We survey harbour and coastal sea beds from an unmanned catamaran with a winch amidships. We need a towed underwater survey vehicle that hangs from that winch, sends live data up, and can steer itself on the wire.

1. We need one vehicle a year. It is a middle-priced working tool, and a volume this small can't carry special tooling.
2. It works to 50 m in sea water of up to 20 °C, at up to 3 knots.
3. It carries two 450 kHz side-scan arrays, each 575 x 54 x 15 mm, facing outward and 20 to 30 degrees down. It also carries an upright positioning transponder, 55 mm across and 74 mm tall, and a forward-looking HD camera with lamps.
4. It holds heading, pitch and roll under tow, and turns on the spot when stopped.
5. With its power off and the boat at rest, it hangs within 5 degrees of level and keeps the wire taut.
6. Without its lifting gear it is at most 1.4 m long, 0.7 m wide and 0.5 m high. It weighs at most 25 kg in air and stands upright on deck unaided.
7. It hangs from our single 4 mm winch wire, and survives a snatch of three times its weight with water still aboard.
8. Our tether is 100 m long and 15 mm across, or 12 mm over its inner sheath. It has two 4 mm² power cores, a 2.5 mm² earth and two twisted pairs. The boat feeds it 110 V DC, and the vehicle may draw 1,730 W continuously. The tether may be pulled with 600 N.
9. A leak or a cut tether must take the 110 V off the hull without software. The boat's contactor has a 24 V holding circuit, which can use one pair.
10. Projecting parts survive a hand's push of 150 N.
11. The arrays, the camera, the transponder and whatever drives the vehicle can be exchanged without opening the main electronics space.

---

Three loads shape this vehicle. At 50 m the sea presses with 0.5 MPa. At 3 knots (1.54 m/s) the dynamic pressure is 1,220 Pa, and with a guessed drag area of 0.045 m² for hull, frame, ducts and bridle that makes about 55 N of drag. A snatch of three times the weight, with some 9 litres still in the hull, puts about 705 N on the forward lifting leg and 370 N on each of two aft ones.

**How much of the hull to keep dry**

One dry tube from nose to tail is the simplest hull. But the bow and stern sections, 252 and 173 mm long at 165.1 mm diameter, would displace about 8 litres more. That needs 8 kg more ballast, which takes the vehicle to nearly 29 kg against 25 allowed. So only the middle and the camera's small space in the nose are dry. The middle is a pressure tube 556 mm long between two caps. Bow and stern are flooded aluminium shells with vents on top and holes below.

The tube is 6061-T6 with a 3 mm wall. Hoop stress is no trouble: 0.5 x 82.55 / 2.6 = 16 MPa where the bore is relieved at the screw holes. Buckling governs. I estimate collapse at about 188 m of water, still to be tested. It goes with the wall to the power 2.5, so a 2 mm wall would give only about 68 m. Each cap has two O-rings of 2.5 mm cord, squeezed 16%. The sea pushes the caps against the tube's ends, so the six M4 screws at each joint don't carry the pressure.

The camera looks through a 5.5 mm acrylic dome, stressed to 0.5 x 78.5 / (2 x 5.5) = 3.6 MPa. It stands on a flat seat and seals on a spigot, so its acetal ring need only be hand tight.

**Steering at a standstill**

Moving fins would be lighter, but they give no force when the boat stops, so I use thrusters. Two drive thrusters lie along the hull, 164 mm to each side. With one pushing 50 N and the other pulling about 40 N, they give 90 x 0.164 = 14.8 N m of yaw. Two more stand upright 344 mm ahead of the bridle's apex, for pitch and roll. The wings and fin stay fixed.

Each thruster is a bought, flooded unit with a direct-drive brushless motor and wetted sleeve bearings, so it has no reducer and no shaft seal. For 50 N through the ring between a 76 mm propeller and its 41 mm hub, momentum theory asks for about 138 W. The motor gives 0.5 N m at 3,500 rpm, or 183 W. One way, the rotor presses the thrust straight onto a bush's flange. The other way it pulls on the shaft's head, and a collar at the shaft's far end bears on the second bush.

**Hanging level on one wire**

The vehicle is only about 1.4 kg heavy in water, so an eye on the hull's skin would add just 13.4 N x 0.083 m = 1.1 N m per radian of roll. A three-legged bridle moves the hanging point 472 mm above the axis: 13.4 N x 0.472 m = 6.3 N m per radian, before the keel adds its share. The two drive motors twist the hull the same way in a pivot turn, with 1.0 N m together, so I expect about 7 degrees of heel.

The aft legs pull on a solid crossbar, 15.9 mm in diameter and 450 mm long. About 349 N of each 370 N bends it, 151 mm out from the hull's skin: 52.8 N m, or 134 MPa against a yield of 276. A 12 mm bar would see 310 MPa and bend. Every rope eye is closed by a swaged ferrule and runs round a 20 mm bend, in a thimble or on the tow sheave.

The keel has two parts. Four stainless bars, 200 x 25.4 x 12.7 mm, lie inside the lower edges of the belly frame's rails and weigh 2.05 kg together. Another 1.07 kg of tungsten powder in epoxy is poured into the front saddle. The same frame is the deck stand, and it carries the thrusters. Its rails are bent 25 degrees inward below the knee, which aims the arrays 25 degrees down. Two stainless plates low in the bow set the fine trim.

**1.7 kW through 100 m of cable**

The drives take 4 x 16 V x 25 A = 1,600 W, or 1,667 W before converters of 96%. The electronics add some 35 W. The tether's loop is 0.86 ohm, so at 18 A it leaves about 94 V, and the converters run down to 66 V. Each side has its own 75 A converter and fuse; an auxiliary converter keeps the computer and the data link alive if a drive fails.

Converters and speed controllers lose about 104 W in the dry tube. Air would not carry it off, so they sit on a milled aluminium shelf bolted to the aft cap. Its 124 x 13 mm section gives 0.082 / (167 x 0.00161) = 0.3 K/W to the converters' middle. A 6 mm shelf would give 0.66 K/W, and 69 K of rise in the shelf alone. With joint and cap I estimate 0.55 K/W, which means about 77 °C in 20 °C water. The throttles are eased at 80 °C.

The tether's braid is potted in the cone of an aluminium grip. The grip's flange pulls on a split clamp inside the stern shell, and only the slack inner sheath goes on to the gland. The second pair carries the boat's holding circuit through a relay that the leak probe opens directly.

**Making one**

At one a year, everything comes from stock or from a file. Caps, tail ring, dome and posts are turned. The pressure tube is sawn, then honed at its seats. Bracket and shelf are milled, and rails are laser cut and bent. Saddles, tail cone, tray rings and tether clamp are printed in nylon powder, because their pockets and ribs would otherwise need moulds or long milling. Wings and fin are 4 mm glass laminate, which keeps the tail light. Aluminium in the sea is anodised, and zinc anodes protect it.

Shelf and tray are built on the aft cap and tested in the open; then the tube slides over them. The forward cap closes it. The bow stands 150 mm ahead, with the belly frame under it, while its six plugs are mated, and is then screwed on. The stern shell follows. Then the frame is bolted on, and the tail and the bridle come last. Eight wet plugs on the caps let thrusters and instruments come off with the tube shut.

**Check against the brief**

- Volume: met, with no moulds or dies. Cost: not costed; parts and hours are to be priced before release.
- Depth of 50 m: met on paper at rest, as the forward cap's 6 mm web sees at most 1.24 x 0.5 x 66.5² / 6² = 76 MPa, or three times that at a port hole, against 276; to be tested under pressure. Water of 20 °C: about 77 °C at the converters, a thin margin, to be tested.
- 3 knots: to be tested. Drag tips an unpowered vehicle nose down, at 1 knot already by about 20 degrees without the wings' help (6.1 x 0.472 = 2.9 N m against 7.8 per radian). The lift thrusters can't hold it alone: the bow leg goes slack, the aft legs pull at the crossbar, and the (13.4 x 0.454 + 55 x 0.055) / 0.798 = 11 N needed upward would leave the wire only 2 N to lift, so that it lay on the bow bracket. So the control program makes the drive thrusters carry the drag, 55 N of the 100 N they give at a standstill, while the lift thrusters trim; the thrust left at speed is to be tested.
- 50 m at 3 knots together: missed. At the 30 degree slope that reaches 50 m, the sea presses across the 100 m tether with about 1.2 x 1,220 x 100 x 0.015 x 0.25 = 550 N, far more than tether and vehicle weigh in water. Will the buyer accept slower tows at full depth? Their speed has to be worked out from the tether's weight.
- Instruments: met; the arrays face 25 degrees down. Left loose, the drive thrusters' leads would hang in the beams at the arrays' aft ends, so each rises behind the frame and is tied to its rail, about 30 mm above the array.
- Holding attitude and turning on the spot: to be tested.
- Level within 5 degrees, wire taut: I expect 2 degrees and 1.4 kg; to be tested in a tank.
- Size: met, at 1,240 x 596 x 418 mm. It stands on its frame, whose feet reach 48 mm to each side; the centre of gravity is less than 120 mm up, so it tips only past about 22 degrees.
- Mass: with the keel the sum is about 20.7 kg. Met, to be weighed.
- Snatch: legs and crossbar hold on paper, with at most 880 N on rope that breaks at 9,000; the whole path, with the bow bracket, is to be pull-tested.
- Power: 1,667 + 35 = 1,702 W continuous of 1,730, too close to call until measured; if it is over, the throttles must be capped. Short peaks of 30 A a motor go a little above 2,000 W, and the buyer has to say whether the boat can feed them. Tether pull of 600 N: the clamp bears 2.3 MPa; the potting is to be tested.
- Leak or cut tether: met by the circuit for the electronics tube; to be tried before each season. The camera's space has no leak probe, but no 110 V either.
- 150 N by hand: a wing sees about 160 MPa at its root, against some 380, and springs about 60 mm. The drilled corner of its notch raises that stress; this is to be worked out, and the wing load-tested in its printed slot. A thruster post sees about 62 MPa. The rail under its foot and the inserts in the thrusters' plastic pads are to be tested.
- Exchange with the tube shut: met, though all but the camera need the bow or tail taken off first.

The weak spot is stability on a slack wire. The centre of gravity lies only about 8 mm under the centre of buoyancy with the bridle standing: 193 N x 0.0079 m = 1.5 N m at most. A hard pivot turn could then heel it 41 degrees. More keel and foam would use up about half of the mass still allowed, so I hold them back until the tank trim.

The model that follows has no answer on depth at speed. The buyer's word holds up its release, as a no would mean a different vehicle.

design.py (build123d, millimetres) builds the pieces and their assembly, and ends with product, the parts list, where each made piece names the folder of its shop programs. Part 1 of 4:

FILE: design.py
"""Towed survey vehicle: a three-part hull, four ducted thrusters, a sonar frame and a wire bridle.

X runs forward from the tail face, Y to port, Z up from the floor. Round hull pieces have their axis on X.
Thruster pieces have theirs on Z, with z = 0 in the middle of the duct, the tail cone toward +z and the pad toward +x.
"""
import functools
import math

from build123d import *


# ---- Hull
AXIS_Z = 120
HULL_D = 165.1
HULL_WALL, TUBE_WALL = 3.175, 3  # the flooded shells; and the pressure tube, precision drawn with its bore within 0.2
HULL_R = HULL_D / 2
INNER_R, TUBE_INNER_R = HULL_R - HULL_WALL, HULL_R - TUBE_WALL
BORE_R, RELIEF_R, MOUTH_R = 79.65, 79.95, 79.8  # the pressure tube's honed seal seats and their relief at the screw holes; and the mouths of the shells
FIT = 0.1
SPIGOT_R, LAND_R, STEP_R = BORE_R - FIT, RELIEF_R - FIT, MOUTH_R - FIT
CONE_L, TAIL_RING_L, STERN_L, RING_L, TUBE_L, BOW_L, DOME_RING_L = 78, 22, 173, 23, 556, 252, 25
STERN_X = CONE_L + TAIL_RING_L
TUBE_X = STERN_X + STERN_L + RING_L
BOW_X = TUBE_X + TUBE_L + RING_L
NOSE_X = BOW_X + BOW_L
SHELL_SPIGOT_L, SEAL_SPIGOT_L = 16, 36  # the long nose is in its seat, and centres the cap, before an O-ring reaches the tube
SEAT_EXTRA, SEAT_RAMP = 2, 15  # a seat is this much deeper than its spigot, and runs out into the bore at this angle
RELIEF_L, LEAD_L = 11, 1.2  # the O-rings barely touch as they pass the screw holes, then meet a 15 degree lead-in
FLARE, FLARE_L = 0.1, 1  # the mouth opens to the O-rings' own size; its edge and those of the screw holes are rounded and polished by hand
EDGE = 0.5
SCREW_INSET = 8
SCREW_ANGLES = [0, 60, 120, 180, 240, 300]  # from the top toward port
TAIL_SCREW_ANGLES = [22.5 + 45 * k for k in range(8)]  # all clear of the fin and the wings
CLEAR = {3: 3.4, 4: 4.5, 5: 5.5, 6: 6.6}
PITCH = {3: 0.5, 4: 0.7, 5: 0.8, 6: 1}
SINK_D = 9.2
SINK_DROP = 0.12  # an M4 countersunk head lies this far under the skin

# ---- Caps
WET_R, DRY_R = 75, 75.5
WALL_FROM, WALL_TO = 2, 13
WEB_R, WEB_T = 66.5, 6  # the forward cap carries no heat, so its wall is thinner inside the screw holes
GROOVES, GROOVE_W, GROOVE_R = (14, 20.5), 3.4, 77.6  # for O-ring 150 x 2.5, stretched 3.5% and squeezed 16%
PRY_D, PRY_R, PRY_L = 14.3, 80, 2.5  # notches behind the rails, to lever a cap out
RADIAL_THREAD, RADIAL_DRILL = 8.5, 10
PORT_D, TETHER_PORT_D = 10.2, 20.5  # for M10 sockets and the M20 penetrator
LOW_PORT, SIDE_PORT, TETHER_PORT = (24, -48), (52, -22), (0, 50)
LIFT_PORT, ARRAY_PORT, HIGH_PORT = (20, -44), (44, -16), (26, 38)  # 18 or more of finger room round each forward plug
EARTH_STUD, EARTH_TURN = (-47, 38), 53  # the earth core's own screw in the aft cap, and the way that its lug points
WAVE_T = 0.5
LUG_HOLE, LUG_W, LUG_T, LUG_L, LUG_TUBE, LUG_BORE, LUG_BARREL = 4.3, 8, 1.6, 18, 4.2, 2.6, 7
FOOT_SCREWS = [(y, 20) for y in (-50, -22, 22, 50)]
FOOT_THREAD, FOOT_DRILL = 7.1, 8.2

# ---- Stern
CONE_END_R, CONE_WALL, CONE_FLANGE, CONE_PILOT = 36, 4, 8, 3
CONE_DRAIN_D = 24  # a long socket or the vacuum hose goes in here, straight to the test port
TAIL_BORE_R, TAIL_SPIGOT_R = 67, MOUTH_R - 0.25  # acetal swells
BAR_D, BAR_L, BAR_Z = 15.875, 450, 55  # solid, and undrilled between its shackles
BAR_X = CONE_L + TAIL_RING_L / 2
BAR_HOLE_D, BAR_PIN_Y, BAR_PIN_D = 16, 213, 8.3
BAR_COLLAR_D, BAR_COLLAR_L, BAR_SCREW_L = 25, 10, 5
CONE_SCREWS = [(s * 62, t * 37) for t in (1, -1) for s in (1, -1)]
FIN_T, FIN_SPAN, FIN_GAP = 4, 298, 0.5  # glass laminate keeps the tail and the top light
FIN_NOTCH = (CONE_L - FIN_GAP, HULL_R + FIN_GAP)  # the notch for the tail ring has a drilled corner
FIN_ROOT, FIN_TIP, FIN_CORNERS = (3, 123), (-10, 80), (12, 24)
FIN_TAB_R, FIN_RIB_W, FIN_HUB_R, FIN_HUB_BORE_R = 26, 22, 20, 14  # a hub ties the three ribs together
FIN_SCREWS = [(32, 36), (58, 50)]
FIN_TURNS = [(0, -1), (90, 1), (-90, -1)]  # turn about the hull's axis, and the side that its screws come from
BOOT_X, BOOT_ANGLE, BOOT_HOLE_D, BOOT_D, BOOT_L = 154, 47, 18.5, 21, 42
# Tether and lead: 2 x 4 mm2, a 2.5 mm2 earth and two pairs (9.6 across), an inner sheath, an aramid braid that breaks at 8 kN, and an outer sheath
TETHER_D, TETHER_INNER_D = 15, 12
BIGHT_L, BIGHT_Y, BIGHT_Z = 63, -60, 30  # the inner sheath lies in a bight to starboard, above the way to the test port, so the stern shell comes off its ring
# The braid is potted in the cone of a grip, which takes all pull; only the slack inner sheath goes on to the gland
GRIP_D, GRIP_OUT, GRIP_FLANGE_D, GRIP_FLANGE_T = 18, 54, 26, 4
GRIP_SOCKET_D, GRIP_SOCKET_L, GRIP_THROAT_D, GRIP_CONE_D, GRIP_CONE_L = 15.5, 15, 13, 16, 40
VENT_X, VENT_ANGLE, VENT_D = 188, 40, 10
CROWN_VENT_X, CROWN_VENT_ANGLE, CROWN_VENT_D = 121, 5, 6  # beside the fin's root
STERN_HOLE_X, BELLY_HOLE_D = 150, 25
# A split clamp holds the grip upright, and passes the pull from its flange to the shell
CLAMP_L, CLAMP_CAP_L, CLAMP_W, CLAMP_DEPTH, CLAMP_GAP = 29, 14, 42, 18, 1.5
CLAMP_BOLT_Y, CLAMP_BOLT_DEPTH, CLAMP_SCREW_X, CLAMP_SCREW_SPREAD = 15, 11.5, 135, 5
# Zinc anodes, under the stern and on the camera bulkhead
ANODE_W, ANODE_T, STERN_ANODE_X, BOW_ANODE_Z = 16, 10, 214, 67

# ---- Bow
BELLY_HOLE_X, DRAIN_XS, DRAIN_D = 1032, (1069, 1094), 5
SIDE_HOLE_X, SIDE_HOLE_D = 995, 18  # a wet plug passes
BOW_LOOP_X, BOW_LOOP_Y = 980, 12  # a turn of slack in each lift thruster's lead
TOW_X, TOW_L, TOW_W, TOW_BASE, TOW_WEB, TOW_H = 960, 122, 40, 4, 6, 22
TOW_BOLTS = [(x, y) for x in (-50, 0, 50) for y in (-13.5, 13.5)]
TOW_HOLES, TOW_HOLE_Z = [-36, -18, 0, 18, 36], 13
BACKING_T = 9
TOW_VENTS, TOW_VENT_D = [(x, y) for x in (-25, 25) for y in (-13.5, 13.5)], 8  # the air leaves the bow here and through the collar
CHEEK_T, CHEEK_W, CHEEK_PITCH, CHEEK_HEAD = 4.76, 30, 58, 13
CHEEK_FOOT = TOW_HOLE_Z - TOW_BASE - 0.3  # the foot bears on the bracket's base and keeps the cheek upright
SHEAVE_D, SHEAVE_ROOT_D = 24, 20
BEACON_X, BEACON_D, BEACON_L, BEACON_RISE = 1069, 55, 74, 22
BEACON_HOLE_D, BEACON_BOLT_R = 62, 19
COLLAR_D, COLLAR_T, COLLAR_BOSS_D, COLLAR_RISE, COLLAR_FLOOR = 84, 4.5, 64, 9, 4
COLLAR_SCREWS = [(-37, 0), (37, 0), (0, -25), (0, 25)]  # along the hull, and degrees round it
COLLAR_VENTS, COLLAR_VENT_D = [(32, -18.5), (32, 18.5)], 6
# The dome stands on a flat seat with all its wall and seals on a spigot, so its ring is only hand tight
DOME_R, DOME_WALL, DOME_FLANGE_R, DOME_FLANGE_T = 78.5, 5.5, 82.5, 4.5  # wall and flange
DOME_BORE_R, DOME_LEAD, DOME_LEAD_L = DOME_R - DOME_WALL, 0.7, 2
DOME_RING_R, DOME_RING_CHAMFER, DOME_LIP_R = 88, 3, 79
CUSHION_D, CUSHION_GAP = 3, 2.6  # a soft O-ring 156 x 3 between the ring's lip and the flange presses with about 400 N
DOME_THREAD_D, DOME_THREAD_PITCH, DOME_LAND, DOME_SEAT = 168, 2.5, 6.5, 15  # three turns, deep enough to stay engaged as the acetal ring grows in sun and water
THREAD_LEAD, THREAD_LEAD_L = 2, 1  # the chamfer at its start reaches below the root
# The threads need no timing: the ring is turned on until its hole lies over one of twelve in the bulkhead. From one to the next it moves 0.21, which the cushion takes up
LOCK_X, LOCK_ANGLE, LOCK_HOLES, LOCK_THREAD, LOCK_DRILL = 4, 80, 12, 7.5, 9
DOME_SPIGOT_R, DOME_SPIGOT_L = DOME_BORE_R - 0.15, 9
DOME_GROOVE_FROM, DOME_GROOVE_W, DOME_GROOVE_R = 3.5, 3.4, 71  # for O-ring 140 x 2.5, squeezed 20%
CAMERA_WELL_R, CAMERA_FLOOR, CAMERA_POCKET_R, CAMERA_BACK = 68, -1, 64, -12
CAMERA_WEB_R, CAMERA_WEB_X = 38, -5  # the floor is thinner inside the camera's screws
CAMERA_D, CAMERA_L, CAMERA_BASE_D, CAMERA_BASE_T, CAMERA_BOLT_R = 70, 24, 104, 3, 44
CAMERA_THREAD, CAMERA_DRILL = 5.9, 6.8
CAMERA_PORT_R, CAMERA_PORT_ANGLES, CAMERA_NOTCH_D = 54, (0, 155), 22  # the lead's port and the test port stand beside the camera; degrees from port toward the top
CAMERA_SOCKET = (30, 32)
# Plates low in the bow set the fine trim, so that it hangs level. Acetal and nylon keep them off all other metal
TRIM_COUNT, TRIM_T, TRIM_R, TRIM_TOP, TRIM_DRAIN_D = 2, 4.76, 78, -46, 12
ISOLATOR_T, ISOLATOR_R, SLEEVE_D = 3, 78.7, 8
TRIM_RODS, TRIM_ROD_L, TRIM_ROD_IN, TRIM_THREAD, TRIM_DRILL = [(s * 34, -60) for s in (1, -1)], 35, 6.5, 7.8, 9.2

# ---- Belly frame
RAIL_Y, RAIL_T, RAIL_TOP, RAIL_KNEE, RAIL_ANGLE, RAIL_SLOPE, RAIL_BEND = 91.5, 3.42, 130, 82, 25, 90, 5
RAIL_FROM, RAIL_TO, RAIL_SLOPE_TO, RAIL_NOSE_Z = 273, 908, 868, 90
RAIL_EDGE = 0.3  # the outline is chamfered on both faces
RAIL_SCREW_Z, RAIL_SCREW_XS = 97, (303, 317, 862, 898)
SLOPE_SCREW_S, SLOPE_SCREW_XS = 76, (290, 860)
ARRAY_FROM, ARRAY_L, ARRAY_W, ARRAY_T, ARRAY_S = 283, 575, 54, 15, 31
ARRAY_SCREW_XS = (345, 500, 655, 810)
ARRAY_WINDOWS, ARRAY_WINDOW = (422.5, 577.5, 732.5), (135, 32)
LEAD_TIE_X, LEAD_TIE_Z, LEAD_TIE_HOLE_D, LEAD_TIE_RISE = 335, 112, 6.5, 6  # holds a drive thruster's lead above the array, clear of its beam
REAR_SADDLE_L = 52
SADDLE_FROM, SADDLE_RAMP, SADDLE_TIP, SADDLE_HORN, SADDLE_LOW = 852, 884, 991, 948, 110
CHANNEL_Y, CHANNEL_Z, CHANNEL_D = 38, 42, 32
NOTCH_X, NOTCH_W = 961, 30  # a notch cuts each channel's mouth back to a blunt lip, about 2 thick
LEAD_WAY_X, LEAD_WAY_Z, LEAD_WAY_D = 905, 38, 18  # a lift thruster's lead and plug enter the channel from the side
SADDLE_BOLT_X, SADDLE_BORE_D = 918, 16
REAR_BOLT_Y = 10
# Each saddle screw is tightened on a steel sleeve that stands on a spot face of the hull. The nylon only lies under a wide washer: 2 MPa in service
LIMITER_D, LIMITER_L, LIMITER_HOLE_D, WASHER_D, WASHER_T = 8, 12, 8.3, 15, 1
SPOT_D, FRONT_SPOT, REAR_SPOT = 9, 0.3, 1.4
SADDLE_BOLT_Z, REAR_BOLT_Z = (AXIS_Z - HULL_R + spot - LIMITER_L for spot in (FRONT_SPOT, REAR_SPOT))
# A tapped bar inside each shell takes the front saddle's or the anode's screws; two small screws of its own keep it there
NUT_BAR_L, NUT_BAR_W, NUT_BAR_PITCH, NUT_BAR_FIXING_PITCH = 50, 18, 34, 12
# The rear saddle's pocket floods through the channels and vents behind the rails: from, to, height of the floor, half width
REAR_POCKET = (279, 319, 5, 83)
# The bottom of the front saddle's pocket is poured with tungsten powder and epoxy, 9 to 1 by weight: the keel weight, low and forward.
# It neither rusts nor disturbs the heading unit. Rows: x, inset, height of the floor, radii of knee and foot
KEEL_ROWS = [(856, 7, 3.5, 20, 6), (872, 7, 3.5, 20, 6), (876, 4.5, 3.5, 20, 6), (884, 4.5, 3.5, 20, 6), (946, 7.5, 22, 56, 26)]
KEEL_TOP, KEEL_LEVEL = 72, CHANNEL_Z - CHANNEL_D / 2  # above the pour, the pocket floods and drains through the channels
KEEL_VENT_XS, KEEL_VENT_DEPTH = (877, 883), 2  # its air leaves by a groove in the cradle
# The rest of the keel: stainless bars inside the rails' lower edges, powder coated to keep them off the aluminium
KEEL_BAR_L, KEEL_BAR_W, KEEL_BAR_T, KEEL_BAR_XS = 200, 25.4, 12.7, (546, 748)
KEEL_BAR_S = RAIL_SLOPE - KEEL_BAR_W / 2
KEEL_SCREW_PITCH, KEEL_THREAD, KEEL_DRILL = 140, 8.5, 10.5
KEEL_SCREW_XS = [x + s * KEEL_SCREW_PITCH / 2 for x in KEEL_BAR_XS for s in (-1, 1)]
BOLT_BOSS_D, INSERT_BOSS_D, INSERT_BOSS_L = 22, 13, 15

# ---- Thrusters, bought complete: T200 type
DRIVE_X, LIFT_X, THRUSTER_Y = 482, 887, 164
DUCT_R, DUCT_WAIST_R, DUCT_BORE_R, DUCT_HALF = 50, 47.5, 39, 22
PAD_X, PAD_Z, PAD_PITCH, PAD_W, PAD_THREAD = 51, 3, 19, 29, 6  # four M3 brass inserts on a 19 square
POD_R, POD_WALL = 20.5, 2.5
NOSE_TIP, BASE_FROM, BASE_TO, TAIL_FROM, TAIL_TIP = -62, -33, -18, 10.5, 47
WEB_FROM, WEB_TO, POST_SHOULDER, POST_TOP, STATOR_SEAT_D = -27, -23.5, -17.5, -1, 11
ARM_TIP_R, ARM_TIP_W, ARM_TIP_FROM, ARM_TIP_TO, ARM_SCREW_Z = 45, 9, -20, -10, -15.5
NOSE_SCREW_R, NOSE_SEAT, LEAD_R, LEAD_HOLE_D = 14.5, -39, 12, 7.4
SHAFT_D, JOURNAL_D, SHAFT_FROM, SHAFT_FLAT = 5, 4.9, -35, (-33.5, -28.5, 2)
SHAFT_HEAD_D, SHAFT_HEAD_T, HEAD_SEAT_D = 7, 1, 8  # the head takes the thrust, shut in under the propeller
BUSH_D, BUSH_L, BUSH_FLANGE_D, BUSH_FLANGE_T = 7, 5, 11, 1  # rotor and collar shut the bushes in
END_PLAY = 0.1  # at each flange; the collar sets it
SHAFT_COLLAR_D, SHAFT_COLLAR_L = 12, 6
SET_SCREW_L = 4
SHAFT_COLLAR_Z = WEB_FROM - BUSH_FLANGE_T - END_PLAY - SHAFT_COLLAR_L / 2
STATOR_D, MAGNET_BORE_D, CAN_BORE_D, CAN_D = 28, 29, 33, 36
CAN_FROM, ROTOR_SPIGOT, CAN_TO, ROTOR_TO, HUB_TO = -17, 1.5, 4.5, 6.5, 9
ROTOR_BOSS_D, ROTOR_HOLE_R, ROTOR_VENT_D = 10, 10, 4
PROP_D, PROP_PITCH, BLADES, BLADE_Z = 76, 75, 3, -1
BLADE_ROWS = [(18.5, 20, 2.6), (26, 26, 2.2), (33, 31, 1.8), (39, 31, 1.5)]  # radius, chord, thickness
POST_D, POST_FLANGE_D, POST_FLANGE_T, POST_SCREW_X = 20, 36, 4, 5
POST_L = THRUSTER_Y - PAD_X - RAIL_Y
POST_NECK_D, POST_FOOT_L = 14, 11  # the neck lets a spanner at the pad screws, so a thruster comes off in place
POST_THREAD, POST_DRILL = 8.5, 9.8
POST_XS = (DRIVE_X + PAD_Z, LIFT_X)

# ---- Inside the pressure tube, measured from the hull's axis
SHELF_X = TUBE_X + WALL_TO
SHELF_T, SHELF_W, SHELF_TO, SHELF_FOOT, SHELF_FOOT_T = 6, 124, 520, 28, 10
DECK_Z, DECK_TO = 7, 452  # the thick part, under the converters
SHELF_NOTCH, SHELF_NOTCH_R = (12, 24), 8  # depth and width of the room for the test port's nut
UNIT_THREAD, UNIT_DRILL = 7.5, 9
SHELF_WINDOW, WINDOW_R = (477, 30, 100), 5  # middle, length, width
TRAY_FROM, TRAY_TO, TRAY_W, TRAY_T = 495, 815, 134, 6
TRAY_SCREWS = [(507, y) for y in (-52, -20, 20, 52)]
TRAY_WINDOWS = [(617, 16, 90), (711, 12, 90), (566, 48, 96), (666, 44, 96), (760, 44, 96)]  # two for cables, three under the boards
SUPPORT_XS, SUPPORT_R, SUPPORT_BORE_R, SUPPORT_W, SUPPORT_SCREW_Y, LEDGE_T = (617, 808), 78.7, 71.5, 12, 60, 8
STANDOFF_L, BOARD_T, BOARD_CORNER = 8, 1.6, 2
BRICK, BRICK_X, BRICK_Y = (116.8, 61, 12.7), 391, 31  # full-brick converters
BRICK_HOLES = [(s * 53.3, t * 25.4) for s in (-1, 1) for t in (-1, 1)]
ESC, ESC_XS, ESC_Y = (48, 26, 11), (353, 419), 24
LIFT_LEAD_D, LIFT_LEAD_Y, LIFT_LOOP_R = 7.5, 33, 25  # 3 x 2.5 mm2 for 90 C: no water cools the long leads to the forward cap
SHUNT, SHUNT_X, SHUNT_Y = (56, 20, 14), 400, 51
EAR, EAR_T = 4, 4  # a cased unit's screws stand this far beyond its ends
# Boards: middle x and y, length, width, upper side (1) or under side (-1) of the tray
BOARDS = {"Power board": (566, 0, 80, 90, 1), "Control board": (666, 0, 72, 80, 1), "Computer": (760, -28, 86.4, 54.6, 1), "Sonar board": (760, 0, 72, 88, -1)}
BOARD_INSET = 4.5
COMPUTER_HOLES = [(x, s * y) for x, y in ((-28.6, 24.1), (37.5, 21)) for s in (1, -1)]  # BeagleBone pattern
# Cased units: middle x and y, length, width, height, side
UNITS = {"Heading unit": (760, 30, 57, 42, 24, 1), "Auxiliary converter": (566, -28, 56, 40, 16, -1), "Tether modem": (566, 28, 56, 40, 16, -1),
         "Network switch": (666, 28, 50, 40, 14, -1), "Desiccant": (666, -28, 50, 30, 18, -1)}
SOCKET_H = 6
# Sockets on the upper face of each board and unit, from its middle
SOCKETS = {
    "Brick": {"in": (-42, 0), "enable": (-20, 16), "shunt": (26, 0), "drive": (42, -9), "lift": (42, 9)},
    "Shunt": {"rail": (18, 0)},
    "ESC": {"motor": (-15, 0), "signal": (0, 0), "power": (15, 0)},
    "Power board": {"in": (-30, 0), "port": (12, 35), "starboard": (12, -35), "auxiliary": (33, -20)},
    "Control board": {"esc1": (-28, 22), "esc2": (-28, 11), "esc3": (-28, -11), "esc4": (-28, -22), "interlock": (-17, 33), "enable": (2, 33), "depth": (18, 33), "power": (-14, -33), "leak": (30, -22), "link": (21, -33)},
    "Computer": {"link": (-32, -10), "power": (-32, 2), "network": (-32, 14), "sonar": (-10, 18), "heading": (10, 18), "camera": (32, 10), "beacon": (32, -10)},
    "Sonar board": {"power": (-26, -20), "data": (-26, 10), "port": (24, -28), "starboard": (24, 28)},
    "Heading unit": {"data": (-18, 0)},
    "Auxiliary converter": {"in": (-18, 10), "modem": (-18, -10), "control": (18, 12), "computer": (18, 0), "switch": (18, -12), "sonar": (0, 0), "beacon": (0, 12)},
    "Tether modem": {"line": (-18, 8), "power": (-18, -8), "network": (18, 0)},
    "Network switch": {"modem": (-16, -8), "power": (-16, 8), "computer": (16, 0)},
    "Desiccant": {},
}

# ---- Bridle
APEX = Vector(543, 0, 592)  # the master shackle's pin
ROPE_D, ROPE_PITCH, EYE_SLACK = 4, 4.2, 1
SHACKLE_BAR, SHACKLE_JAW, SHACKLE_REACH, SHACKLE_EYE_D = 8, 17, 40, 17
MASTER_R, MASTER_SPREAD = 20, 30  # the bow's radius, and the angle on it between the legs
AFT_EYES, AFT_TAILS, FORE_EYES, FORE_TAILS, TAPE_AT = (85, 100), (100, 110), (50, 115), (100, 100), 74
STROP_TOP, FERRULE_Z = 735, 700
# A swaged ferrule carries each eye of the legs: under the tape on the aft legs, behind the clip on the bow leg. The clip sets the leg's length until it is swaged
LEG_FERRULE_L, LEG_FERRULE_WALL, FORE_FERRULE_AT = 20, 1.5, 24
TAPE_L, TAPE_WALL = 48, 2
# Wherever a rope passes round a shackle it runs in a tube thimble, which can't drop out of a long eye, and bends it no tighter than the sheave does
THIMBLE_R, THIMBLE_D, THIMBLE_BORE, THIMBLE_WRAP = (SHEAVE_ROOT_D + ROPE_D) / 2, 6, 4.2, 190
SPLICE = (Vector(412, 50, 553), Vector(374, 60, 541))

UP = (Align.CENTER, Align.CENTER, Align.MIN)
DOWN = (Align.CENTER, Align.CENTER, Align.MAX)
SIDES = (1, -1)


def section(points, plane=Plane.XY):
    with BuildSketch(plane) as sketch:
        Polygon(*points, align=None)
    return sketch.sketch


def frame(origin, z, x=None):
    return Location(Plane(origin, z_dir=z) if x is None else Plane(origin, x_dir=x, z_dir=z))


def radial(x, angle, r=HULL_R):
    """A place on the hull's skin, z pointing outward."""
    out = Vector(0, math.sin(math.radians(angle)), math.cos(math.radians(angle)))
    return frame(Vector(x, 0, 0) + out * r, out, (1, 0, 0))


def axial(x, y, z, way=1):
    return frame((x, y, z), (way, 0, 0), (0, 1, 0))


def around(r, count, start=0):
    return [(r * math.cos(a), r * math.sin(a)) for a in (math.radians(start + 360 * k / count) for k in range(count))]


def both(y, z):
    return [(y, z), (-y, z)]


def drilled(d, depth, lead=0.0):
    """A hole down from each current place, begun lead above it."""
    with Locations((0, 0, lead)):
        Cylinder(d / 2, depth + lead, align=DOWN, mode=Mode.SUBTRACT)


def tapped(m, thread, depth, lead=0.0):
    drilled(m, thread, lead)
    drilled(m - PITCH[m], depth)


def countersunk(d, sink, depth):
    drilled(d, depth)
    with Locations((0, 0, EDGE)):
        Cone(d / 2, sink / 2 + EDGE, (sink - d) / 2 + EDGE, align=DOWN, mode=Mode.SUBTRACT)


def along_x(r, x0, x1, y=0, z=0, mode=Mode.ADD):
    with Locations(axial(x0, y, z)):
        Cylinder(r, x1 - x0, align=UP, mode=mode)


def along_z(d, z0, z1, mode=Mode.ADD):
    with Locations((0, 0, z0)):
        Cylinder(d / 2, z1 - z0, align=UP, mode=mode)


# ---------------------------------------------------------------- hull
def seat_outline(inner, seat, entry):
    """One end's bore, from the mouth inward."""
    r = entry[-1][1]
    return [*entry, (seat, r), (seat + (r - inner) / math.tan(math.radians(SEAT_RAMP)), inner)]


SHELL_SEAT = seat_outline(INNER_R, SHELL_SPIGOT_L + SEAT_EXTRA, [(0, MOUTH_R + EDGE), (EDGE, MOUTH_R)])
SEAL_SEAT = seat_outline(TUBE_INNER_R, SEAL_SPIGOT_L + SEAT_EXTRA, [(0, RELIEF_R + FLARE), (FLARE_L, RELIEF_R), (RELIEF_L, RELIEF_R), (RELIEF_L + LEAD_L, BORE_R)])


def tube_outline(length, seat):
    end = [*seat[::-1], (0, HULL_R)]
    return end + [(length - x, r) for x, r in reversed(end)]


def shell_screws(length, aft=SCREW_ANGLES):
    return [radial(SCREW_INSET, a) for a in aft] + [radial(length - SCREW_INSET, a) for a in SCREW_ANGLES]


def make_pressure_tube():
    with BuildPart() as tube:
        revolve(section(tube_outline(TUBE_L, SEAL_SEAT)), Axis.X)
        with Locations(*shell_screws(TUBE_L)):
            countersunk(CLEAR[4], SINK_D, 2 * HULL_WALL)
    return tube.part


NUT_BAR_HOLES, NUT_BAR_FIXINGS = ([(s * pitch / 2, 0) for s in SIDES] for pitch in (NUT_BAR_PITCH, NUT_BAR_FIXING_PITCH))
STERN_OPENINGS = [(BOOT_X - STERN_X, BOOT_ANGLE, BOOT_HOLE_D), (VENT_X - STERN_X, VENT_ANGLE, VENT_D), (CROWN_VENT_X - STERN_X, CROWN_VENT_ANGLE, CROWN_VENT_D), (STERN_HOLE_X - STERN_X, 180, BELLY_HOLE_D),
                  *[(STERN_ANODE_X - STERN_X + x, 180, CLEAR[5]) for x, _ in NUT_BAR_HOLES]]
CLAMP_SCREWS = [radial(CLAMP_SCREW_X - STERN_X, BOOT_ANGLE + s * CLAMP_SCREW_SPREAD) for s in SIDES]
STERN_BAR_SCREWS = [radial(STERN_ANODE_X - STERN_X + x, 180) for x, _ in NUT_BAR_FIXINGS]


def make_stern_shell():
    with BuildPart() as shell:
        revolve(section(tube_outline(STERN_L, SHELL_SEAT)), Axis.X)
        with Locations(*shell_screws(STERN_L, TAIL_SCREW_ANGLES), *CLAMP_SCREWS, *STERN_BAR_SCREWS):
            countersunk(CLEAR[4], SINK_D, 2 * HULL_WALL)
        for x, angle, d in STERN_OPENINGS:
            with Locations(radial(x, angle)):
                drilled(d, 2 * HULL_WALL, 1)
    return shell.part


SADDLE_BOLT_XS = [SADDLE_BOLT_X - x for x, _ in NUT_BAR_HOLES]
BOW_OPENINGS = [(BELLY_HOLE_X - BOW_X, 180, BELLY_HOLE_D), *[(x - BOW_X, 180, DRAIN_D) for x in DRAIN_XS],
                *[(x - BOW_X, 180, CLEAR[5]) for x in SADDLE_BOLT_XS], *[(SIDE_HOLE_X - BOW_X, a, SIDE_HOLE_D) for a in (90, 270)]]
BOW_BAR_SCREWS = [radial(SADDLE_BOLT_X - BOW_X + x, 180) for x, _ in NUT_BAR_FIXINGS]
BOW_VENTS = [(TOW_VENT_D, [(TOW_X - BOW_X + x, y) for x, y in TOW_VENTS]), (COLLAR_VENT_D, [(BEACON_X - BOW_X + x, y) for x, y in COLLAR_VENTS])]


def make_bow_shell():
    with BuildPart() as shell:
        revolve(section(tube_outline(BOW_L, SHELL_SEAT)), Axis.X)
        with Locations(*shell_screws(BOW_L), *BOW_BAR_SCREWS):
            countersunk(CLEAR[4], SINK_D, 2 * HULL_WALL)
        for x, angle, d in BOW_OPENINGS:
            with Locations(radial(x, angle)):
                drilled(d, 2 * HULL_WALL, 1)
        with Locations(*[radial(x - BOW_X, 180) for x in SADDLE_BOLT_XS]):
            drilled(SPOT_D, FRONT_SPOT, 1)
        with Locations(radial(BEACON_X - BOW_X, 0)):
            drilled(BEACON_HOLE_D, 4 * HULL_WALL, 1)
        with Locations(*[(TOW_X - BOW_X + x, y, HULL_R) for x, y in TOW_BOLTS]):
            drilled(CLEAR[5], 2 * HULL_WALL)
        for d, places in BOW_VENTS:
            with Locations(*[(x, y, HULL_R) for x, y in places]):
                drilled(d, 3 * HULL_WALL)
        with Locations(*[radial(BEACON_X - BOW_X + x, a) for x, a in COLLAR_SCREWS]):
            drilled(3, 2 * HULL_WALL, 1)
    return shell.part


CAP_BACK = -RING_L - SHELL_SPIGOT_L
AFT_PORTS = [*both(*LOW_PORT), SIDE_PORT, (0, 0)]
FORWARD_PORTS = both(*LIFT_PORT) + both(*ARRAY_PORT) + both(*HIGH_PORT)
REAR_BOLT_X = -RING_L / 2
REAR_SPOTS = [frame((REAR_BOLT_X, s * REAR_BOLT_Y, REAR_SPOT - HULL_R), (0, 0, -1)) for s in SIDES]
CAP_TAIL = [(CAP_BACK, STEP_R - EDGE), (CAP_BACK + EDGE, STEP_R), (-RING_L, STEP_R), (-RING_L, HULL_R)]
CAP_STEP = [(0, LAND_R), (RELIEF_L - EDGE, LAND_R), (RELIEF_L - EDGE + LAND_R - SPIGOT_R, SPIGOT_R)]
CAP_NOSE = [(SEAL_SPIGOT_L - 1, SPIGOT_R), (SEAL_SPIGOT_L, SPIGOT_R - 1)]


def cap_blank():
    """A joint ring with its bulkhead: x = 0 at the pressure tube's end, the dry side toward +x."""
    grooves = [p for x in GROOVES for p in ((x, SPIGOT_R), (x, GROOVE_R), (x + GROOVE_W, GROOVE_R), (x + GROOVE_W, SPIGOT_R))]
    outline = [(CAP_BACK, WET_R), *CAP_TAIL, (0, HULL_R), *CAP_STEP, *grooves,
               *CAP_NOSE, (SEAL_SPIGOT_L, DRY_R), (WALL_TO, DRY_R), (WALL_TO, 0), (WALL_FROM, 0), (WALL_FROM, WET_R)]
    with BuildPart() as cap:
        revolve(section(outline), Axis.X)
        with Locations(*[radial(SCREW_INSET, a, LAND_R) for a in SCREW_ANGLES]):
            tapped(4, RADIAL_THREAD, RADIAL_DRILL, 1)
        with Locations(*[radial(-RING_L - SCREW_INSET, a, STEP_R) for a in SCREW_ANGLES]):
            drilled(4, STEP_R - WET_R + 1, 1)
        with Locations(*[axial(0, s * (PRY_R + PRY_D / 2), 0) for s in SIDES]):
            drilled(PRY_D, PRY_L)
    return cap.part


def make_aft_cap():
    with BuildPart() as cap:
        add(cap_blank())
        with Locations(*[axial(WALL_TO, y, z) for y, z in AFT_PORTS]):
            drilled(PORT_D, WALL_TO)
        with Locations(axial(WALL_TO, *TETHER_PORT)):
            drilled(TETHER_PORT_D, WALL_TO)
        with Locations(*[axial(WALL_TO, y, z) for y, z in (*FOOT_SCREWS, EARTH_STUD)]):
            tapped(4, FOOT_THREAD, FOOT_DRILL)
        with Locations(*REAR_SPOTS):
            drilled(SPOT_D, 0, REAR_SPOT)
            drilled(5, HULL_R - WET_R + 3)
    return cap.part


def make_forward_cap():
    with BuildPart() as cap:
        add(cap_blank())
        along_x(WEB_R, WALL_FROM + WEB_T, WALL_TO, mode=Mode.SUBTRACT)
        with Locations(*[axial(WALL_TO, y, z) for y, z in FORWARD_PORTS]):
            drilled(PORT_D, WALL_TO)
    return cap.part


# ---------------------------------------------------------------- stern
TAIL_RING_END = TAIL_RING_L + SHELL_SPIGOT_L


def make_tail_ring():
    outline = [(0, TAIL_BORE_R + EDGE), (0, HULL_R), (TAIL_RING_L, HULL_R), (TAIL_RING_L, TAIL_SPIGOT_R), (TAIL_RING_END - EDGE, TAIL_SPIGOT_R),
               (TAIL_RING_END, TAIL_SPIGOT_R - EDGE), (TAIL_RING_END, TAIL_BORE_R), (EDGE, TAIL_BORE_R)]
    with BuildPart() as ring:
        revolve(section(outline), Axis.X)
        with Locations(frame((BAR_X - CONE_L, HULL_R, BAR_Z), (0, 1, 0))):
            drilled(BAR_HOLE_D, HULL_D)
        with Locations(*[axial(TAIL_RING_END, y, z) for y, z in CONE_SCREWS]):
            drilled(CLEAR[4], TAIL_RING_END)
        with Locations(*[radial(TAIL_RING_L + SCREW_INSET, a, TAIL_SPIGOT_R) for a in TAIL_SCREW_ANGLES]):
            drilled(4, TAIL_SPIGOT_R - TAIL_BORE_R + 1, 1)
    return ring.part


def cone_r(x):
    return CONE_END_R + (HULL_R - CONE_END_R) * x / CONE_L


def fin_screw_places():
    return [Rot(turn, 0, 0) * frame((x, -side * FIN_RIB_W / 2, r), (0, -side, 0)) for turn, side in FIN_TURNS for x, r in FIN_SCREWS]


def make_tail_cone():
    pilot, back = TAIL_BORE_R - 0.35, CONE_L - CONE_FLANGE
    inside = [(CONE_WALL, 0), (CONE_WALL, cone_r(CONE_WALL) - CONE_WALL), (back - 12, cone_r(back - 12) - CONE_WALL), (back - 4, pilot - CONE_WALL), (CONE_L + CONE_PILOT, pilot - CONE_WALL), (CONE_L + CONE_PILOT, 0)]
    rib = [(CONE_WALL - 1, FIN_HUB_BORE_R + 1), (CONE_WALL - 1, cone_r(CONE_WALL) - 4), (back, cone_r(back) - 3), (CONE_L, cone_r(back) - 3), (CONE_L, FIN_HUB_BORE_R + 1)]
    slot = [(FIN_ROOT[0] - FIN_GAP, FIN_TAB_R - FIN_GAP), (FIN_ROOT[0] - FIN_GAP, 2 * HULL_R), (CONE_L, 2 * HULL_R), (CONE_L, FIN_TAB_R - FIN_GAP)]
    with BuildPart() as cone:
        revolve(section([(0, 0), (0, CONE_END_R), (CONE_L, HULL_R), (CONE_L, pilot), (CONE_L + CONE_PILOT - 1, pilot), (CONE_L + CONE_PILOT, pilot - 1), (CONE_L + CONE_PILOT, 0)]), Axis.X)
        fillet(cone.edges().filter_by(GeomType.CIRCLE).sort_by(Axis.X)[0], 3)
        revolve(section(inside), Axis.X, mode=Mode.SUBTRACT)
        along_x(FIN_HUB_R, CONE_WALL - 1, CONE_L)
        along_x(FIN_HUB_BORE_R, CONE_WALL, CONE_L, mode=Mode.SUBTRACT)
        for turn, _ in FIN_TURNS:
            extrude(Rot(turn, 0, 0) * section(rib, Plane.XZ), FIN_RIB_W / 2, both=True)
            extrude(Rot(turn, 0, 0) * section(slot, Plane.XZ), (FIN_T + FIN_GAP) / 2, both=True, mode=Mode.SUBTRACT)
        with Locations(*fin_screw_places()):
            Cylinder(4.75, HULL_R, align=UP, mode=Mode.SUBTRACT)
            drilled(CLEAR[4], FIN_RIB_W / 2)
            drilled(3.3, FIN_RIB_W)
        with Locations(*[axial(CONE_L, y, z) for y, z in CONE_SCREWS]):
            drilled(5, CONE_FLANGE + 1)
        along_x(CONE_DRAIN_D / 2, 0, CONE_WALL, mode=Mode.SUBTRACT)
    return cone.part


def fin_outline():
    step, skin = FIN_NOTCH
    with BuildSketch() as plan:
        Polygon((FIN_ROOT[0], FIN_TAB_R), (step, FIN_TAB_R), (step, skin), (FIN_ROOT[1], skin), (FIN_TIP[1], FIN_SPAN), (FIN_TIP[0], FIN_SPAN), (FIN_ROOT[0], cone_r(FIN_ROOT[0])), align=None)
        for corner, r in zip(plan.vertices().group_by(Axis.Y)[-1].sort_by(Axis.X), FIN_CORNERS):
            fillet(plan.vertices().sort_by_distance(corner.center())[0], r)
    return plan.sketch


def make_fin():
    """Both wings and the upright fin. Flat: x along the hull, y out from its axis."""
    with BuildPart() as fin:
        extrude(fin_outline(), FIN_T)
        with Locations(*FIN_SCREWS, FIN_NOTCH):
            Hole(CLEAR[4] / 2)
    return fin.part


TOW_PULL = Vector(APEX.X - BAR_X, 0, APEX.Z - 2 * MASTER_R - AXIS_Z - BAR_Z).normalized()
BAR_PIN_WAY = Vector(-TOW_PULL.Z, 0, TOW_PULL.X)  # the shackles' pins stand square to the pull


def make_crossbar():
    with BuildPart() as bar:
        with BuildSketch(Plane.XZ):
            Circle(BAR_D / 2)
        extrude(amount=BAR_L / 2, both=True)
        chamfer(bar.edges().filter_by(GeomType.CIRCLE), EDGE)
        with Locations(*[frame(Vector(0, s * BAR_PIN_Y, 0) + BAR_PIN_WAY * BAR_D / 2, BAR_PIN_WAY) for s in SIDES]):
            drilled(BAR_PIN_D, BAR_D + 1, 1)
    return bar.part


def make_bar_collar():
    """Keeps the crossbar centred. Its set screw bears on the bar's neutral fibre."""
    with BuildPart() as collar:
        Cylinder(BAR_COLLAR_D / 2, BAR_COLLAR_L, align=UP)
        chamfer(collar.faces().sort_by(Axis.Z)[-1].edges(), EDGE)
        along_z(BAR_HOLE_D, 0, BAR_COLLAR_L, Mode.SUBTRACT)
        with Locations(axial(BAR_COLLAR_D / 2, 0, BAR_COLLAR_L / 2)):
            drilled(4, BAR_COLLAR_D / 2, 1)
    return collar.part


CLAMP_BOLTS = [(s * CLAMP_BOLT_Y, -CLAMP_BOLT_DEPTH) for s in SIDES]
CLAMP_INSERTS = [Pos(0, 0, -HULL_R) * radial(CLAMP_SCREW_X - BOOT_X, s * CLAMP_SCREW_SPREAD, INNER_R - FIT) for s in SIDES]


def clamp_half(x0, x1):
    """z = 0 on the skin, where the lead comes in along z."""
    with BuildPart() as half:
        with Locations((x0, 0, 0)):
            Box(x1 - x0, CLAMP_W, CLAMP_DEPTH, align=(Align.MIN, Align.CENTER, Align.MAX))
        along_x(INNER_R, x0, x1, z=-HULL_R, mode=Mode.INTERSECT)
        along_z(GRIP_D, -CLAMP_DEPTH, 0, Mode.SUBTRACT)
        with Locations(*[axial(x1, y, z) for y, z in CLAMP_BOLTS]):
            drilled(CLEAR[4], x1 - x0)
    return half.part


def make_tether_clamp():
    with BuildPart() as clamp:
        add(clamp_half(-CLAMP_L, -CLAMP_GAP / 2))
        with Locations(*CLAMP_INSERTS):
            drilled(5, 8, 1)
    return clamp.part

def make_clamp_cap():
    with BuildPart() as cap:
        add(clamp_half(CLAMP_GAP / 2, CLAMP_CAP_L))
        with Locations(*[axial(CLAMP_CAP_L, y, z) for y, z in CLAMP_BOLTS]):
            drilled(5, 8)
    return cap.part


def make_anode():
    with BuildPart() as anode:
        with BuildSketch():
            SlotCenterToCenter(NUT_BAR_PITCH, ANODE_W)
            with Locations(*NUT_BAR_HOLES):
                Circle(CLEAR[5] / 2, mode=Mode.SUBTRACT)
        extrude(amount=ANODE_T)
        chamfer(anode.faces().sort_by(Axis.Z)[-1].outer_wire().edges(), 2)
    return anode.part


GRIP_END, GRIP_FLOOR = -CLAMP_DEPTH - GRIP_FLANGE_T, GRIP_OUT - GRIP_SOCKET_L
GRIP_OUTSIDE = [(GRIP_OUT, GRIP_D / 2 - EDGE), (GRIP_OUT - EDGE, GRIP_D / 2), (-CLAMP_DEPTH, GRIP_D / 2), (-CLAMP_DEPTH, GRIP_FLANGE_D / 2)]
GRIP_CONE = [(GRIP_END, GRIP_CONE_D / 2 + EDGE), (GRIP_END + EDGE, GRIP_CONE_D / 2), (GRIP_END + GRIP_CONE_L, GRIP_THROAT_D / 2)]


def make_tether_grip():
    """z = 0 on the skin. The outer sheath ends in the socket; the cone narrows toward the pull."""
    outline = [*GRIP_OUTSIDE, (GRIP_END, GRIP_FLANGE_D / 2), *GRIP_CONE, (GRIP_FLOOR, GRIP_THROAT_D / 2), (GRIP_FLOOR, GRIP_SOCKET_D / 2), (GRIP_OUT, GRIP_SOCKET_D / 2)]
    with BuildPart() as grip:
        revolve(section([(r, z) for z, r in outline], Plane.XZ), Axis.Z)
    return grip.part


def make_grip_potting():
    """Resin in the splayed braid, between the inner sheath and the grip's cone and throat."""
    outline = [(GRIP_END, TETHER_INNER_D / 2), *GRIP_CONE, (GRIP_FLOOR, GRIP_THROAT_D / 2), (GRIP_FLOOR, TETHER_INNER_D / 2)]
    with BuildPart() as potting:
        revolve(section([(r, z) for z, r in outline], Plane.XZ), Axis.Z)
    return potting.part


def make_tether_boot():
    with BuildPart() as boot:
        along_z(BOOT_D, 0, BOOT_L)
        chamfer(boot.faces().sort_by(Axis.Z)[-1].edges(), 1)
        along_z(GRIP_D, 0, BOOT_L, Mode.SUBTRACT)
    return boot.part


def make_grommet(hole, bore):
    """For a hole in a shell's curved wall."""
    neck, bore = hole / 2, bore / 2
    lip = -HULL_WALL - (neck + 1) ** 2 / (2 * INNER_R)
    with BuildPart() as grommet:
        revolve(section([(bore, lip - 1.5), (neck - 0.3, lip - 1.5), (neck + 0.8, lip), (neck, lip), (neck, 0), (neck + 2, 0), (neck + 1, 1.5), (bore, 1.5)], Plane.XZ), Axis.Z)
    return grommet.part


# ---------------------------------------------------------------- bow
CAMERA_PORTS = [around(CAMERA_PORT_R, 1, a)[0] for a in CAMERA_PORT_ANGLES]
BLIND_M5 = [*TRIM_RODS, *[(y, BOW_ANODE_Z) for y, _ in NUT_BAR_HOLES]]
LOCK_PLACES = [radial(LOCK_X, LOCK_ANGLE + 360 * k / LOCK_HOLES, DOME_THREAD_D / 2) for k in range(LOCK_HOLES)]
DOME_GROOVE_X, DOME_SPIGOT_END = DOME_SEAT + DOME_GROOVE_FROM, DOME_SEAT + DOME_SPIGOT_L


def make_camera_bulkhead():
    """x = 0 at the bow shell's end; the rim carries the dome ring's thread, the spigot the dome's O-ring."""
    rim, g0, g1 = DOME_THREAD_D / 2, DOME_GROOVE_X, DOME_GROOVE_X + DOME_GROOVE_W
    outline = [(CAMERA_WEB_X, 0), (CAMERA_WEB_X, CAMERA_WEB_R), (CAMERA_BACK, CAMERA_WEB_R), (CAMERA_BACK, CAMERA_POCKET_R), (-SHELL_SPIGOT_L, CAMERA_POCKET_R), (-SHELL_SPIGOT_L, STEP_R - EDGE), (EDGE - SHELL_SPIGOT_L, STEP_R), (0, STEP_R),
               (0, rim - EDGE), (EDGE, rim), (DOME_SEAT - THREAD_LEAD_L, rim), (DOME_SEAT, rim - THREAD_LEAD), (DOME_SEAT, DOME_SPIGOT_R), (g0, DOME_SPIGOT_R), (g0, DOME_GROOVE_R), (g1, DOME_GROOVE_R), (g1, DOME_SPIGOT_R),
               (DOME_SPIGOT_END - EDGE, DOME_SPIGOT_R), (DOME_SPIGOT_END, DOME_SPIGOT_R - EDGE), (DOME_SPIGOT_END, CAMERA_WELL_R), (CAMERA_FLOOR, CAMERA_WELL_R), (CAMERA_FLOOR, 0)]
    with BuildPart() as bulkhead:
        revolve(section(outline), Axis.X)
        with Locations(*[radial(-SCREW_INSET, a, STEP_R) for a in SCREW_ANGLES]):
            tapped(4, RADIAL_THREAD, RADIAL_DRILL, 1)
        with Locations(*LOCK_PLACES):
            tapped(3, LOCK_THREAD, LOCK_DRILL, 1)
        with Locations(*[axial(CAMERA_FLOOR, y, z) for y, z in CAMERA_PORTS]):
            drilled(PORT_D, SHELL_SPIGOT_L)
        with Locations(*[axial(CAMERA_FLOOR, y, z) for y, z in around(CAMERA_BOLT_R, 3, 90)]):
            tapped(3, CAMERA_THREAD, CAMERA_DRILL)
        with Locations(*[axial(-SHELL_SPIGOT_L, y, z, -1) for y, z in BLIND_M5]):
            tapped(5, TRIM_THREAD, TRIM_DRILL)
    return bulkhead.part


def trim_segment(r, hole, thickness):
    """Flat: its origin lies on the hull's axis, y up."""
    with BuildPart() as plate:
        with BuildSketch() as plan:
            Circle(r)
            with Locations((0, TRIM_TOP)):
                Rectangle(HULL_D, HULL_D, align=(Align.CENTER, Align.MIN), mode=Mode.SUBTRACT)
            fillet(plan.vertices().group_by(Axis.Y)[-1], 3)
            with Locations((0, -r)):
                Circle(TRIM_DRAIN_D / 2, mode=Mode.SUBTRACT)
            with Locations(*TRIM_RODS):
                Circle(hole / 2, mode=Mode.SUBTRACT)
        extrude(amount=thickness)
    return plate.part


def make_trim_plate():
    return trim_segment(TRIM_R, SLEEVE_D + 0.3, TRIM_T)


def make_trim_isolator():
    return trim_segment(ISOLATOR_R, CLEAR[5], ISOLATOR_T)


SLEEVE_L = round(TRIM_COUNT * TRIM_T - 0.5, 1)


def make_sleeve(bore, d, length):
    with BuildPart() as sleeve:
        along_z(d, 0, length)
        along_z(bore, 0, length, Mode.SUBTRACT)
    return sleeve.part


DOME_SKIRT = DOME_RING_L - DOME_SEAT


def make_dome():
    """z = 0 on its seat."""
    with BuildPart() as dome:
        with BuildSketch(Plane.XZ):
            with BuildLine():
                Polyline((DOME_BORE_R, DOME_SKIRT), (DOME_BORE_R, DOME_LEAD_L), (DOME_BORE_R + DOME_LEAD, 0), (DOME_FLANGE_R, 0), (DOME_FLANGE_R, DOME_FLANGE_T), (DOME_R, DOME_FLANGE_T), (DOME_R, DOME_SKIRT))
                for r in (DOME_R, DOME_BORE_R):
                    CenterArc((0, DOME_SKIRT), r, 0, 90)
                Line((0, DOME_SKIRT + DOME_R), (0, DOME_SKIRT + DOME_BORE_R))
            make_face()
        revolve(axis=Axis.Z)
    return dome.part


DOME_LIP = DOME_SEAT + DOME_FLANGE_T + CUSHION_GAP
DOME_RELIEF_R, DOME_RELIEF_X = DOME_THREAD_D / 2 + 0.2, DOME_SEAT + 2


def make_dome_ring():
    thread = DOME_THREAD_D / 2
    outline = [(0, DOME_RELIEF_R + EDGE), (0, DOME_RING_R - EDGE), (EDGE, DOME_RING_R), (DOME_RING_L - DOME_RING_CHAMFER, DOME_RING_R), (DOME_RING_L, DOME_RING_R - DOME_RING_CHAMFER),
               (DOME_RING_L, DOME_LIP_R), (DOME_LIP + EDGE, DOME_LIP_R), (DOME_LIP, DOME_LIP_R + EDGE), (DOME_LIP, DOME_RELIEF_R), (DOME_RELIEF_X, DOME_RELIEF_R), (DOME_RELIEF_X, thread),
               (DOME_LAND, thread), (DOME_LAND, DOME_RELIEF_R), (EDGE, DOME_RELIEF_R)]
    with BuildPart() as ring:
        revolve(section(outline), Axis.X)
        with Locations(radial(LOCK_X, LOCK_ANGLE, DOME_RING_R)):
            drilled(CLEAR[3], 2 * HULL_WALL, 1)
    return ring.part


def make_camera():
    with BuildPart() as camera:
        along_z(CAMERA_BASE_D, 0, CAMERA_BASE_T)
        along_z(CAMERA_D - 4, 0, CAMERA_L - 4)
        along_z(16, 0, CAMERA_L)
        with Locations((0, 0, CAMERA_L - 7.5)):
            Sphere(9.5, mode=Mode.ADD)
        with Locations((*CAMERA_SOCKET, CAMERA_BASE_T)):
            Box(9, 9, SOCKET_H, align=UP)
        with Locations(*[(x, y, CAMERA_BASE_T) for x, y in CAMERA_PORTS]):
            drilled(CAMERA_NOTCH_D, CAMERA_BASE_T)
        with Locations(*[(x, y, CAMERA_BASE_T) for x, y in around(CAMERA_BOLT_R, 3, 90)]):
            drilled(CLEAR[3], CAMERA_BASE_T)
    return camera.part


def make_camera_bezel():
    face = CAMERA_L - 4
    with BuildPart() as bezel:
        revolve(section([(9.5, face), (CAMERA_D / 2 - 2, face), (CAMERA_D / 2 - 2, face - 3), (CAMERA_D / 2, face - 3), (CAMERA_D / 2, CAMERA_L - 1), (CAMERA_D / 2 - 1, CAMERA_L),
                         (CAMERA_D / 2 - 5, CAMERA_L), (CAMERA_D / 2 - 5, face + 1), (9.5, face + 1)], Plane.XZ), Axis.Z)
        with Locations(*[(x, y, face + 1) for x, y in around(24, 12)]):
            Cone(3.2, 2, 2.5, align=UP)
    return bezel.part


def make_tow_bracket():
    """z = 0 on top of the hull."""
    with BuildPart() as bracket:
        with BuildSketch(Plane.XY.offset(TOW_BASE)):
            RectangleRounded(TOW_L, TOW_W, 3)
        extrude(amount=-2 * TOW_BASE)
        Box(TOW_L, TOW_WEB, TOW_H, align=UP)
        along_x(HULL_R, -TOW_L, TOW_L, z=-HULL_R, mode=Mode.SUBTRACT)
        with Locations(*[(x, y, TOW_BASE) for x, y in TOW_BOLTS]):
            drilled(CLEAR[5], 2 * TOW_BASE)
        with Locations(*[(x, y, TOW_BASE) for x, y in TOW_VENTS]):
            drilled(TOW_VENT_D, 2 * TOW_BASE)
        with Locations(*[frame((x, TOW_WEB / 2, TOW_HOLE_Z), (0, 1, 0)) for x in TOW_HOLES]):
            drilled(CLEAR[6], TOW_WEB)
    return bracket.part


def crowned_plate(length, width, holes):
    """A tapped plate that lies against the inside of a shell, z = 0 on its crown."""
    with BuildPart() as plate:
        Box(length, width, BACKING_T, align=DOWN)
        along_x(INNER_R, -length, length, z=-INNER_R, mode=Mode.INTERSECT)
        with Locations(*holes):
            drilled(5, BACKING_T)
    return plate.part


def make_tow_backing():
    """Its notches let the air along the crown reach the vents."""
    with BuildPart() as plate:
        add(crowned_plate(TOW_L, TOW_W, TOW_BOLTS))
        with BuildSketch():
            with Locations(*[(x, y + math.copysign(TOW_VENT_D / 2, y)) for x, y in TOW_VENTS]):
                SlotCenterToCenter(TOW_VENT_D, TOW_VENT_D, rotation=90)
        extrude(amount=-BACKING_T, mode=Mode.SUBTRACT)
    return plate.part


def make_nut_bar():
    with BuildPart() as bar:
        add(crowned_plate(NUT_BAR_L, NUT_BAR_W, NUT_BAR_HOLES))
        with Locations(*NUT_BAR_FIXINGS):
            drilled(4, BACKING_T)
    return bar.part


def make_tow_cheek():
    with BuildPart() as cheek:
        with BuildSketch() as plan:
            with Locations((0, -CHEEK_FOOT)):
                Rectangle(CHEEK_W, CHEEK_FOOT + CHEEK_PITCH + CHEEK_HEAD, align=(Align.CENTER, Align.MIN))
            fillet(plan.vertices().group_by(Axis.Y)[-1], 7)
            fillet(plan.vertices().group_by(Axis.Y)[0], 2)
            with Locations((0, 0), (0, CHEEK_PITCH)):
                Circle(CLEAR[6] / 2, mode=Mode.SUBTRACT)
        extrude(amount=CHEEK_T)
    return cheek.part


SHEAVE_GROOVE_W = 4.4


def make_tow_sheave():
    half, groove = TOW_WEB / 2, SHEAVE_GROOVE_W / 2
    with BuildPart() as sheave:
        revolve(section([(CLEAR[6] / 2, -half), (SHEAVE_D / 2, -half), (SHEAVE_D / 2, -groove), (SHEAVE_ROOT_D / 2, -groove), (SHEAVE_ROOT_D / 2, groove),
                         (SHEAVE_D / 2, groove), (SHEAVE_D / 2, half), (CLEAR[6] / 2, half)], Plane.XZ), Axis.Z)
    return sheave.part


BEACON_SEAT = HULL_R + BEACON_RISE - BEACON_L


def make_beacon_collar():
    """Its origin lies on the hull's axis."""
    with BuildPart() as collar:
        along_z(COLLAR_D, 0, HULL_R + COLLAR_RISE)
        along_x(HULL_R + COLLAR_T, -COLLAR_D, COLLAR_D, mode=Mode.INTERSECT)
        along_z(COLLAR_BOSS_D, 0, HULL_R + COLLAR_RISE)
        chamfer(collar.faces().sort_by(Axis.Z)[-1].edges(), 2)
        along_x(HULL_R, -COLLAR_D, COLLAR_D, mode=Mode.SUBTRACT)
        along_z(BEACON_HOLE_D - 0.6, BEACON_SEAT - COLLAR_FLOOR, HULL_R + 1)
        along_z(BEACON_D + 0.6, BEACON_SEAT, HULL_R + COLLAR_RISE, Mode.SUBTRACT)
        along_z(22, 0, BEACON_SEAT, Mode.SUBTRACT)
        with Locations(*[(x, y, BEACON_SEAT) for x, y in around(BEACON_BOLT_R, 3)]):
            drilled(CLEAR[4], COLLAR_FLOOR)
        with Locations(*[radial(x, a, HULL_R + COLLAR_T - 0.5) for x, a in COLLAR_SCREWS]):
            drilled(CLEAR[3], COLLAR_T)
            Cylinder(3.2, COLLAR_RISE, align=UP, mode=Mode.SUBTRACT)
        with Locations(*[(x, y, HULL_R + COLLAR_T) for x, y in COLLAR_VENTS]):
            drilled(COLLAR_VENT_D, 3 * COLLAR_T)
    return collar.part


def make_transponder():
    r = BEACON_D / 2
    with BuildPart() as beacon:
        revolve(section([(0, -10), (7, -10), (7, 0), (r - 1, 0), (r, 1), (r, BEACON_L - 13), (r - 5, BEACON_L - 12), (r - 5, BEACON_L), (0, BEACON_L)], Plane.XZ), Axis.Z)
        fillet(beacon.faces().sort_by(Axis.Z)[-1].edges(), 7)
        with Locations(*[frame((x, y, 0), (0, 0, -1)) for x, y in around(BEACON_BOLT_R, 3)]):
            drilled(4, 9)
    return beacon.part


# ---------------------------------------------------------------- belly frame, drawn in place along the hull
SLOPE_DOWN = Vector(0, -math.sin(math.radians(RAIL_ANGLE)), -math.cos(math.radians(RAIL_ANGLE)))
SLOPE_OUT = Vector(0, -SLOPE_DOWN.Z, SLOPE_DOWN.Y)


def on_slope(x, s, side, depth=0.0):
    """A place on a rail's sloping face, s below the knee and depth under the face, z pointing outward."""
    p = Vector(x, RAIL_Y, RAIL_KNEE) + SLOPE_DOWN * s - SLOPE_OUT * depth
    return frame((p.X, side * p.Y, p.Z), (0, side * SLOPE_OUT.Y, SLOPE_OUT.Z), (1, 0, 0))


def on_side(x, z, side, depth=0.0):
    return frame((x, side * (RAIL_Y - depth), z), (0, side, 0), (1, 0, 0))


def rail_screws(side, depth=0.0, low=0, high=NOSE_X):
    return [*[on_side(x, RAIL_SCREW_Z, side, depth) for x in RAIL_SCREW_XS if low < x < high], *[on_slope(x, SLOPE_SCREW_S, side, depth) for x in SLOPE_SCREW_XS if low < x < high]]


def frame_section(x, inset, floor, top, knee_r, foot_r):
    """The frame's outline across the hull, inset from the rails' outer faces."""
    slope = math.tan(math.radians(RAIL_ANGLE))
    y, knee = RAIL_Y - inset, RAIL_KNEE + inset * math.tan(math.radians(RAIL_ANGLE / 2))
    foot = y - (knee - floor) * slope
    with BuildSketch(Plane.YZ.offset(x)) as sketch:
        Polygon((-foot, floor), (foot, floor), (y, knee), (y, top), (-y, top), (-y, knee), align=None)
        fillet(sketch.vertices().group_by(Axis.Y)[1], knee_r)
        fillet(sketch.vertices().group_by(Axis.Y)[0], foot_r)
    return sketch.sketch
